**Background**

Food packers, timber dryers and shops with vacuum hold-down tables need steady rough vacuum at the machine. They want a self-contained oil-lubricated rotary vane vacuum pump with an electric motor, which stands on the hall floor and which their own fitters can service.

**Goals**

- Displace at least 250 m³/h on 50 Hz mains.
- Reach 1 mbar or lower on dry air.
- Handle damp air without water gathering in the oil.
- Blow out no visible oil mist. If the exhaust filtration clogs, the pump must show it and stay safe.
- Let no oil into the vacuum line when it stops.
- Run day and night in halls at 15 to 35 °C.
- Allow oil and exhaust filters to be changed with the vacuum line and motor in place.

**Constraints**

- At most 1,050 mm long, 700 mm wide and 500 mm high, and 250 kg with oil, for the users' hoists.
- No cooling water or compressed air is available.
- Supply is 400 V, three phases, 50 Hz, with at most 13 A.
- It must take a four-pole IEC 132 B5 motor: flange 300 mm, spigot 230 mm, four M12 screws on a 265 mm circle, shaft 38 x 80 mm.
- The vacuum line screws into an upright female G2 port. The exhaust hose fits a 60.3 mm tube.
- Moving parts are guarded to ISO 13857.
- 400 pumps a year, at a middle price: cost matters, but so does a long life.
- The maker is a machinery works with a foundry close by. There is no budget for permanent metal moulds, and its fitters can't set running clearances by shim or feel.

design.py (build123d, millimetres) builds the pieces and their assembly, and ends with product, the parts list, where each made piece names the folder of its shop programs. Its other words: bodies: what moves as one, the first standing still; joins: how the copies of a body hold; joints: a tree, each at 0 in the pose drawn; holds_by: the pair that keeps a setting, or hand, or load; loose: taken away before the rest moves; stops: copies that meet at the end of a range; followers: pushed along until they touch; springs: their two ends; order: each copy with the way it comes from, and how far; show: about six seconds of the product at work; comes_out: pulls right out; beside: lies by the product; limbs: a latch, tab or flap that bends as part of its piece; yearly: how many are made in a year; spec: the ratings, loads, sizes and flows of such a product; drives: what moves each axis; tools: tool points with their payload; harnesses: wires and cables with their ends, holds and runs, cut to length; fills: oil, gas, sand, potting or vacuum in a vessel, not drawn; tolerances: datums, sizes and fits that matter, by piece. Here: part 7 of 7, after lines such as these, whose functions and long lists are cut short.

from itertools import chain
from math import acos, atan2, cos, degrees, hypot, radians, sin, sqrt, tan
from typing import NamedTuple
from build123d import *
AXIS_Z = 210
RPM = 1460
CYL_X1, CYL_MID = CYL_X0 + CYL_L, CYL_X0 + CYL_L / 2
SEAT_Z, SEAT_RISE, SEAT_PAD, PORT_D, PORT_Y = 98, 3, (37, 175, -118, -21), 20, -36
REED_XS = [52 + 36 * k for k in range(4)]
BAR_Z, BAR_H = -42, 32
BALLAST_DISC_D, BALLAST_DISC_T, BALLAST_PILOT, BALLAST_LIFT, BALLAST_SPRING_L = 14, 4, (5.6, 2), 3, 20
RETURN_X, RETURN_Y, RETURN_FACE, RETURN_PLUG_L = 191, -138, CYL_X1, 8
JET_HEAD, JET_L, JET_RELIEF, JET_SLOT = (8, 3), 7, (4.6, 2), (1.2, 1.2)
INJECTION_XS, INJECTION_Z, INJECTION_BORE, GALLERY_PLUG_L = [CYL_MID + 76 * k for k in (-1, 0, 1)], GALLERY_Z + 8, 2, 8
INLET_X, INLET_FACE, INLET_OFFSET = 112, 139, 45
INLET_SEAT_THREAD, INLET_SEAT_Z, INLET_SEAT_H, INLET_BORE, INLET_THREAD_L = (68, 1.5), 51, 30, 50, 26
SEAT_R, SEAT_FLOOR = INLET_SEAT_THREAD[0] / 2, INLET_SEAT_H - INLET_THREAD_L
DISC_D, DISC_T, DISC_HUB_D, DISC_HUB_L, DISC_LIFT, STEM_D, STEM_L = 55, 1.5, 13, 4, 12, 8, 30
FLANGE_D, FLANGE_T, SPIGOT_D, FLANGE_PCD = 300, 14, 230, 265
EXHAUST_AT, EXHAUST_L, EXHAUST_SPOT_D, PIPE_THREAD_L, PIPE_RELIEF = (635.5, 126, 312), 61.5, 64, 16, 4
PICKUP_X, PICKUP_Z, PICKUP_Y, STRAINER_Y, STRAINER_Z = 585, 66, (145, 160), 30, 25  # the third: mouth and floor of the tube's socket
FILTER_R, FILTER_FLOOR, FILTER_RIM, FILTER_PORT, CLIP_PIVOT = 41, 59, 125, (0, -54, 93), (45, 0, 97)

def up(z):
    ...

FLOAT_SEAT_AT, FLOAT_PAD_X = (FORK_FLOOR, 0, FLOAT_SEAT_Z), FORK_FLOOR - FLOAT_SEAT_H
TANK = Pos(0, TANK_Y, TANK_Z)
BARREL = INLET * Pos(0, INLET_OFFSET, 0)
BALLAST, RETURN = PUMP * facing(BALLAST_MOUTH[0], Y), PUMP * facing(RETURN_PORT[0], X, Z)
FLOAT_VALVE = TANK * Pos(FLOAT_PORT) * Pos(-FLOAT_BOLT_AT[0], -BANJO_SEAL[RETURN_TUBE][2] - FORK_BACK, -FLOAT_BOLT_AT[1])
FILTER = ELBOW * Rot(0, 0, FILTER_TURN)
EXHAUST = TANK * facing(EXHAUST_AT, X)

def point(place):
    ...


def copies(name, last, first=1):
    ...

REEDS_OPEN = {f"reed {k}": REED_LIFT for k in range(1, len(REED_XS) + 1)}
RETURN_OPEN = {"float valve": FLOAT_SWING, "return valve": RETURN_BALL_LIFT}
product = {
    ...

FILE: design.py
    "spec": {
        "grams": 195000,
        "size": [938, 625, 442], "volts": 400, "watts": 5500, "rpm": RPM, "mbar": 0.5, "bar": 0.7, "range_c": [12, 40],
        "mates": [["Inlet seat-1", "G2"], ["Coupling housing-1", f"PCD {FLANGE_PCD}"]],
        "vacuum": ["Inlet seat-1", "Inlet housing-1", "Cylinder-1", "Fan end plate-1", "Drive end plate-1"],
        "wetted": ["Inlet disc-1", "Disc facing-1", "Rotor-1", *copies("Vane", 3), *copies("Reed", 4), "Tank-1", "Tank cover-1", "Supply coil-1",
                   "Delivery coil-1", "Demister pad-1"],
        "meets": ["air", "water vapour", "mineral oil"],
        "loads": [{"in": "Tank-1", "bar": 0.7}, {"joint": "rotor", "newton_metres": 36}],
        "flows": [
            {"of": "air", "bar": 1, "in": point(BARREL * up(INLET_SEAT_Z + SEAT_FLOOR)), "out": [INLET_X, 93, AXIS_Z - 25],
             "open": {"inlet valve": DISC_LIFT}, "shut": {"inlet valve": 0}},
            {"of": "air", "bar": 0.7, "in": [REED_XS[1], PORT_Y, AXIS_Z + SEAT_Z - 6], "out": point(EXHAUST * up(EXHAUST_L - 5)), "open": REEDS_OPEN},
            {"of": "air", "bar": 1, "in": point(FILTER * Pos(FILTER_PORT) * Pos(0, -18, 0)), "out": point(BALLAST * up(50)),
             "open": {"ballast valve": BALLAST_LIFT}, "shut": {"ballast valve": 0}},
            {"of": "mineral oil", "bar": 1, "in": point(TANK * Pos(PICKUP_X, STRAINER_Y, STRAINER_Z + 5)),
             "out": [CYL_MID, 0, AXIS_Z + INJECTION_Z + JET_L + 1]},
            {"of": "mineral oil", "bar": 1, "in": point(FLOAT_VALVE * Pos(FLOAT_SEAT_AT)), "out": [RETURN_X, RETURN_Y + 20, AXIS_Z + BAR_Z],
             "open": RETURN_OPEN},
        ],
    },
}
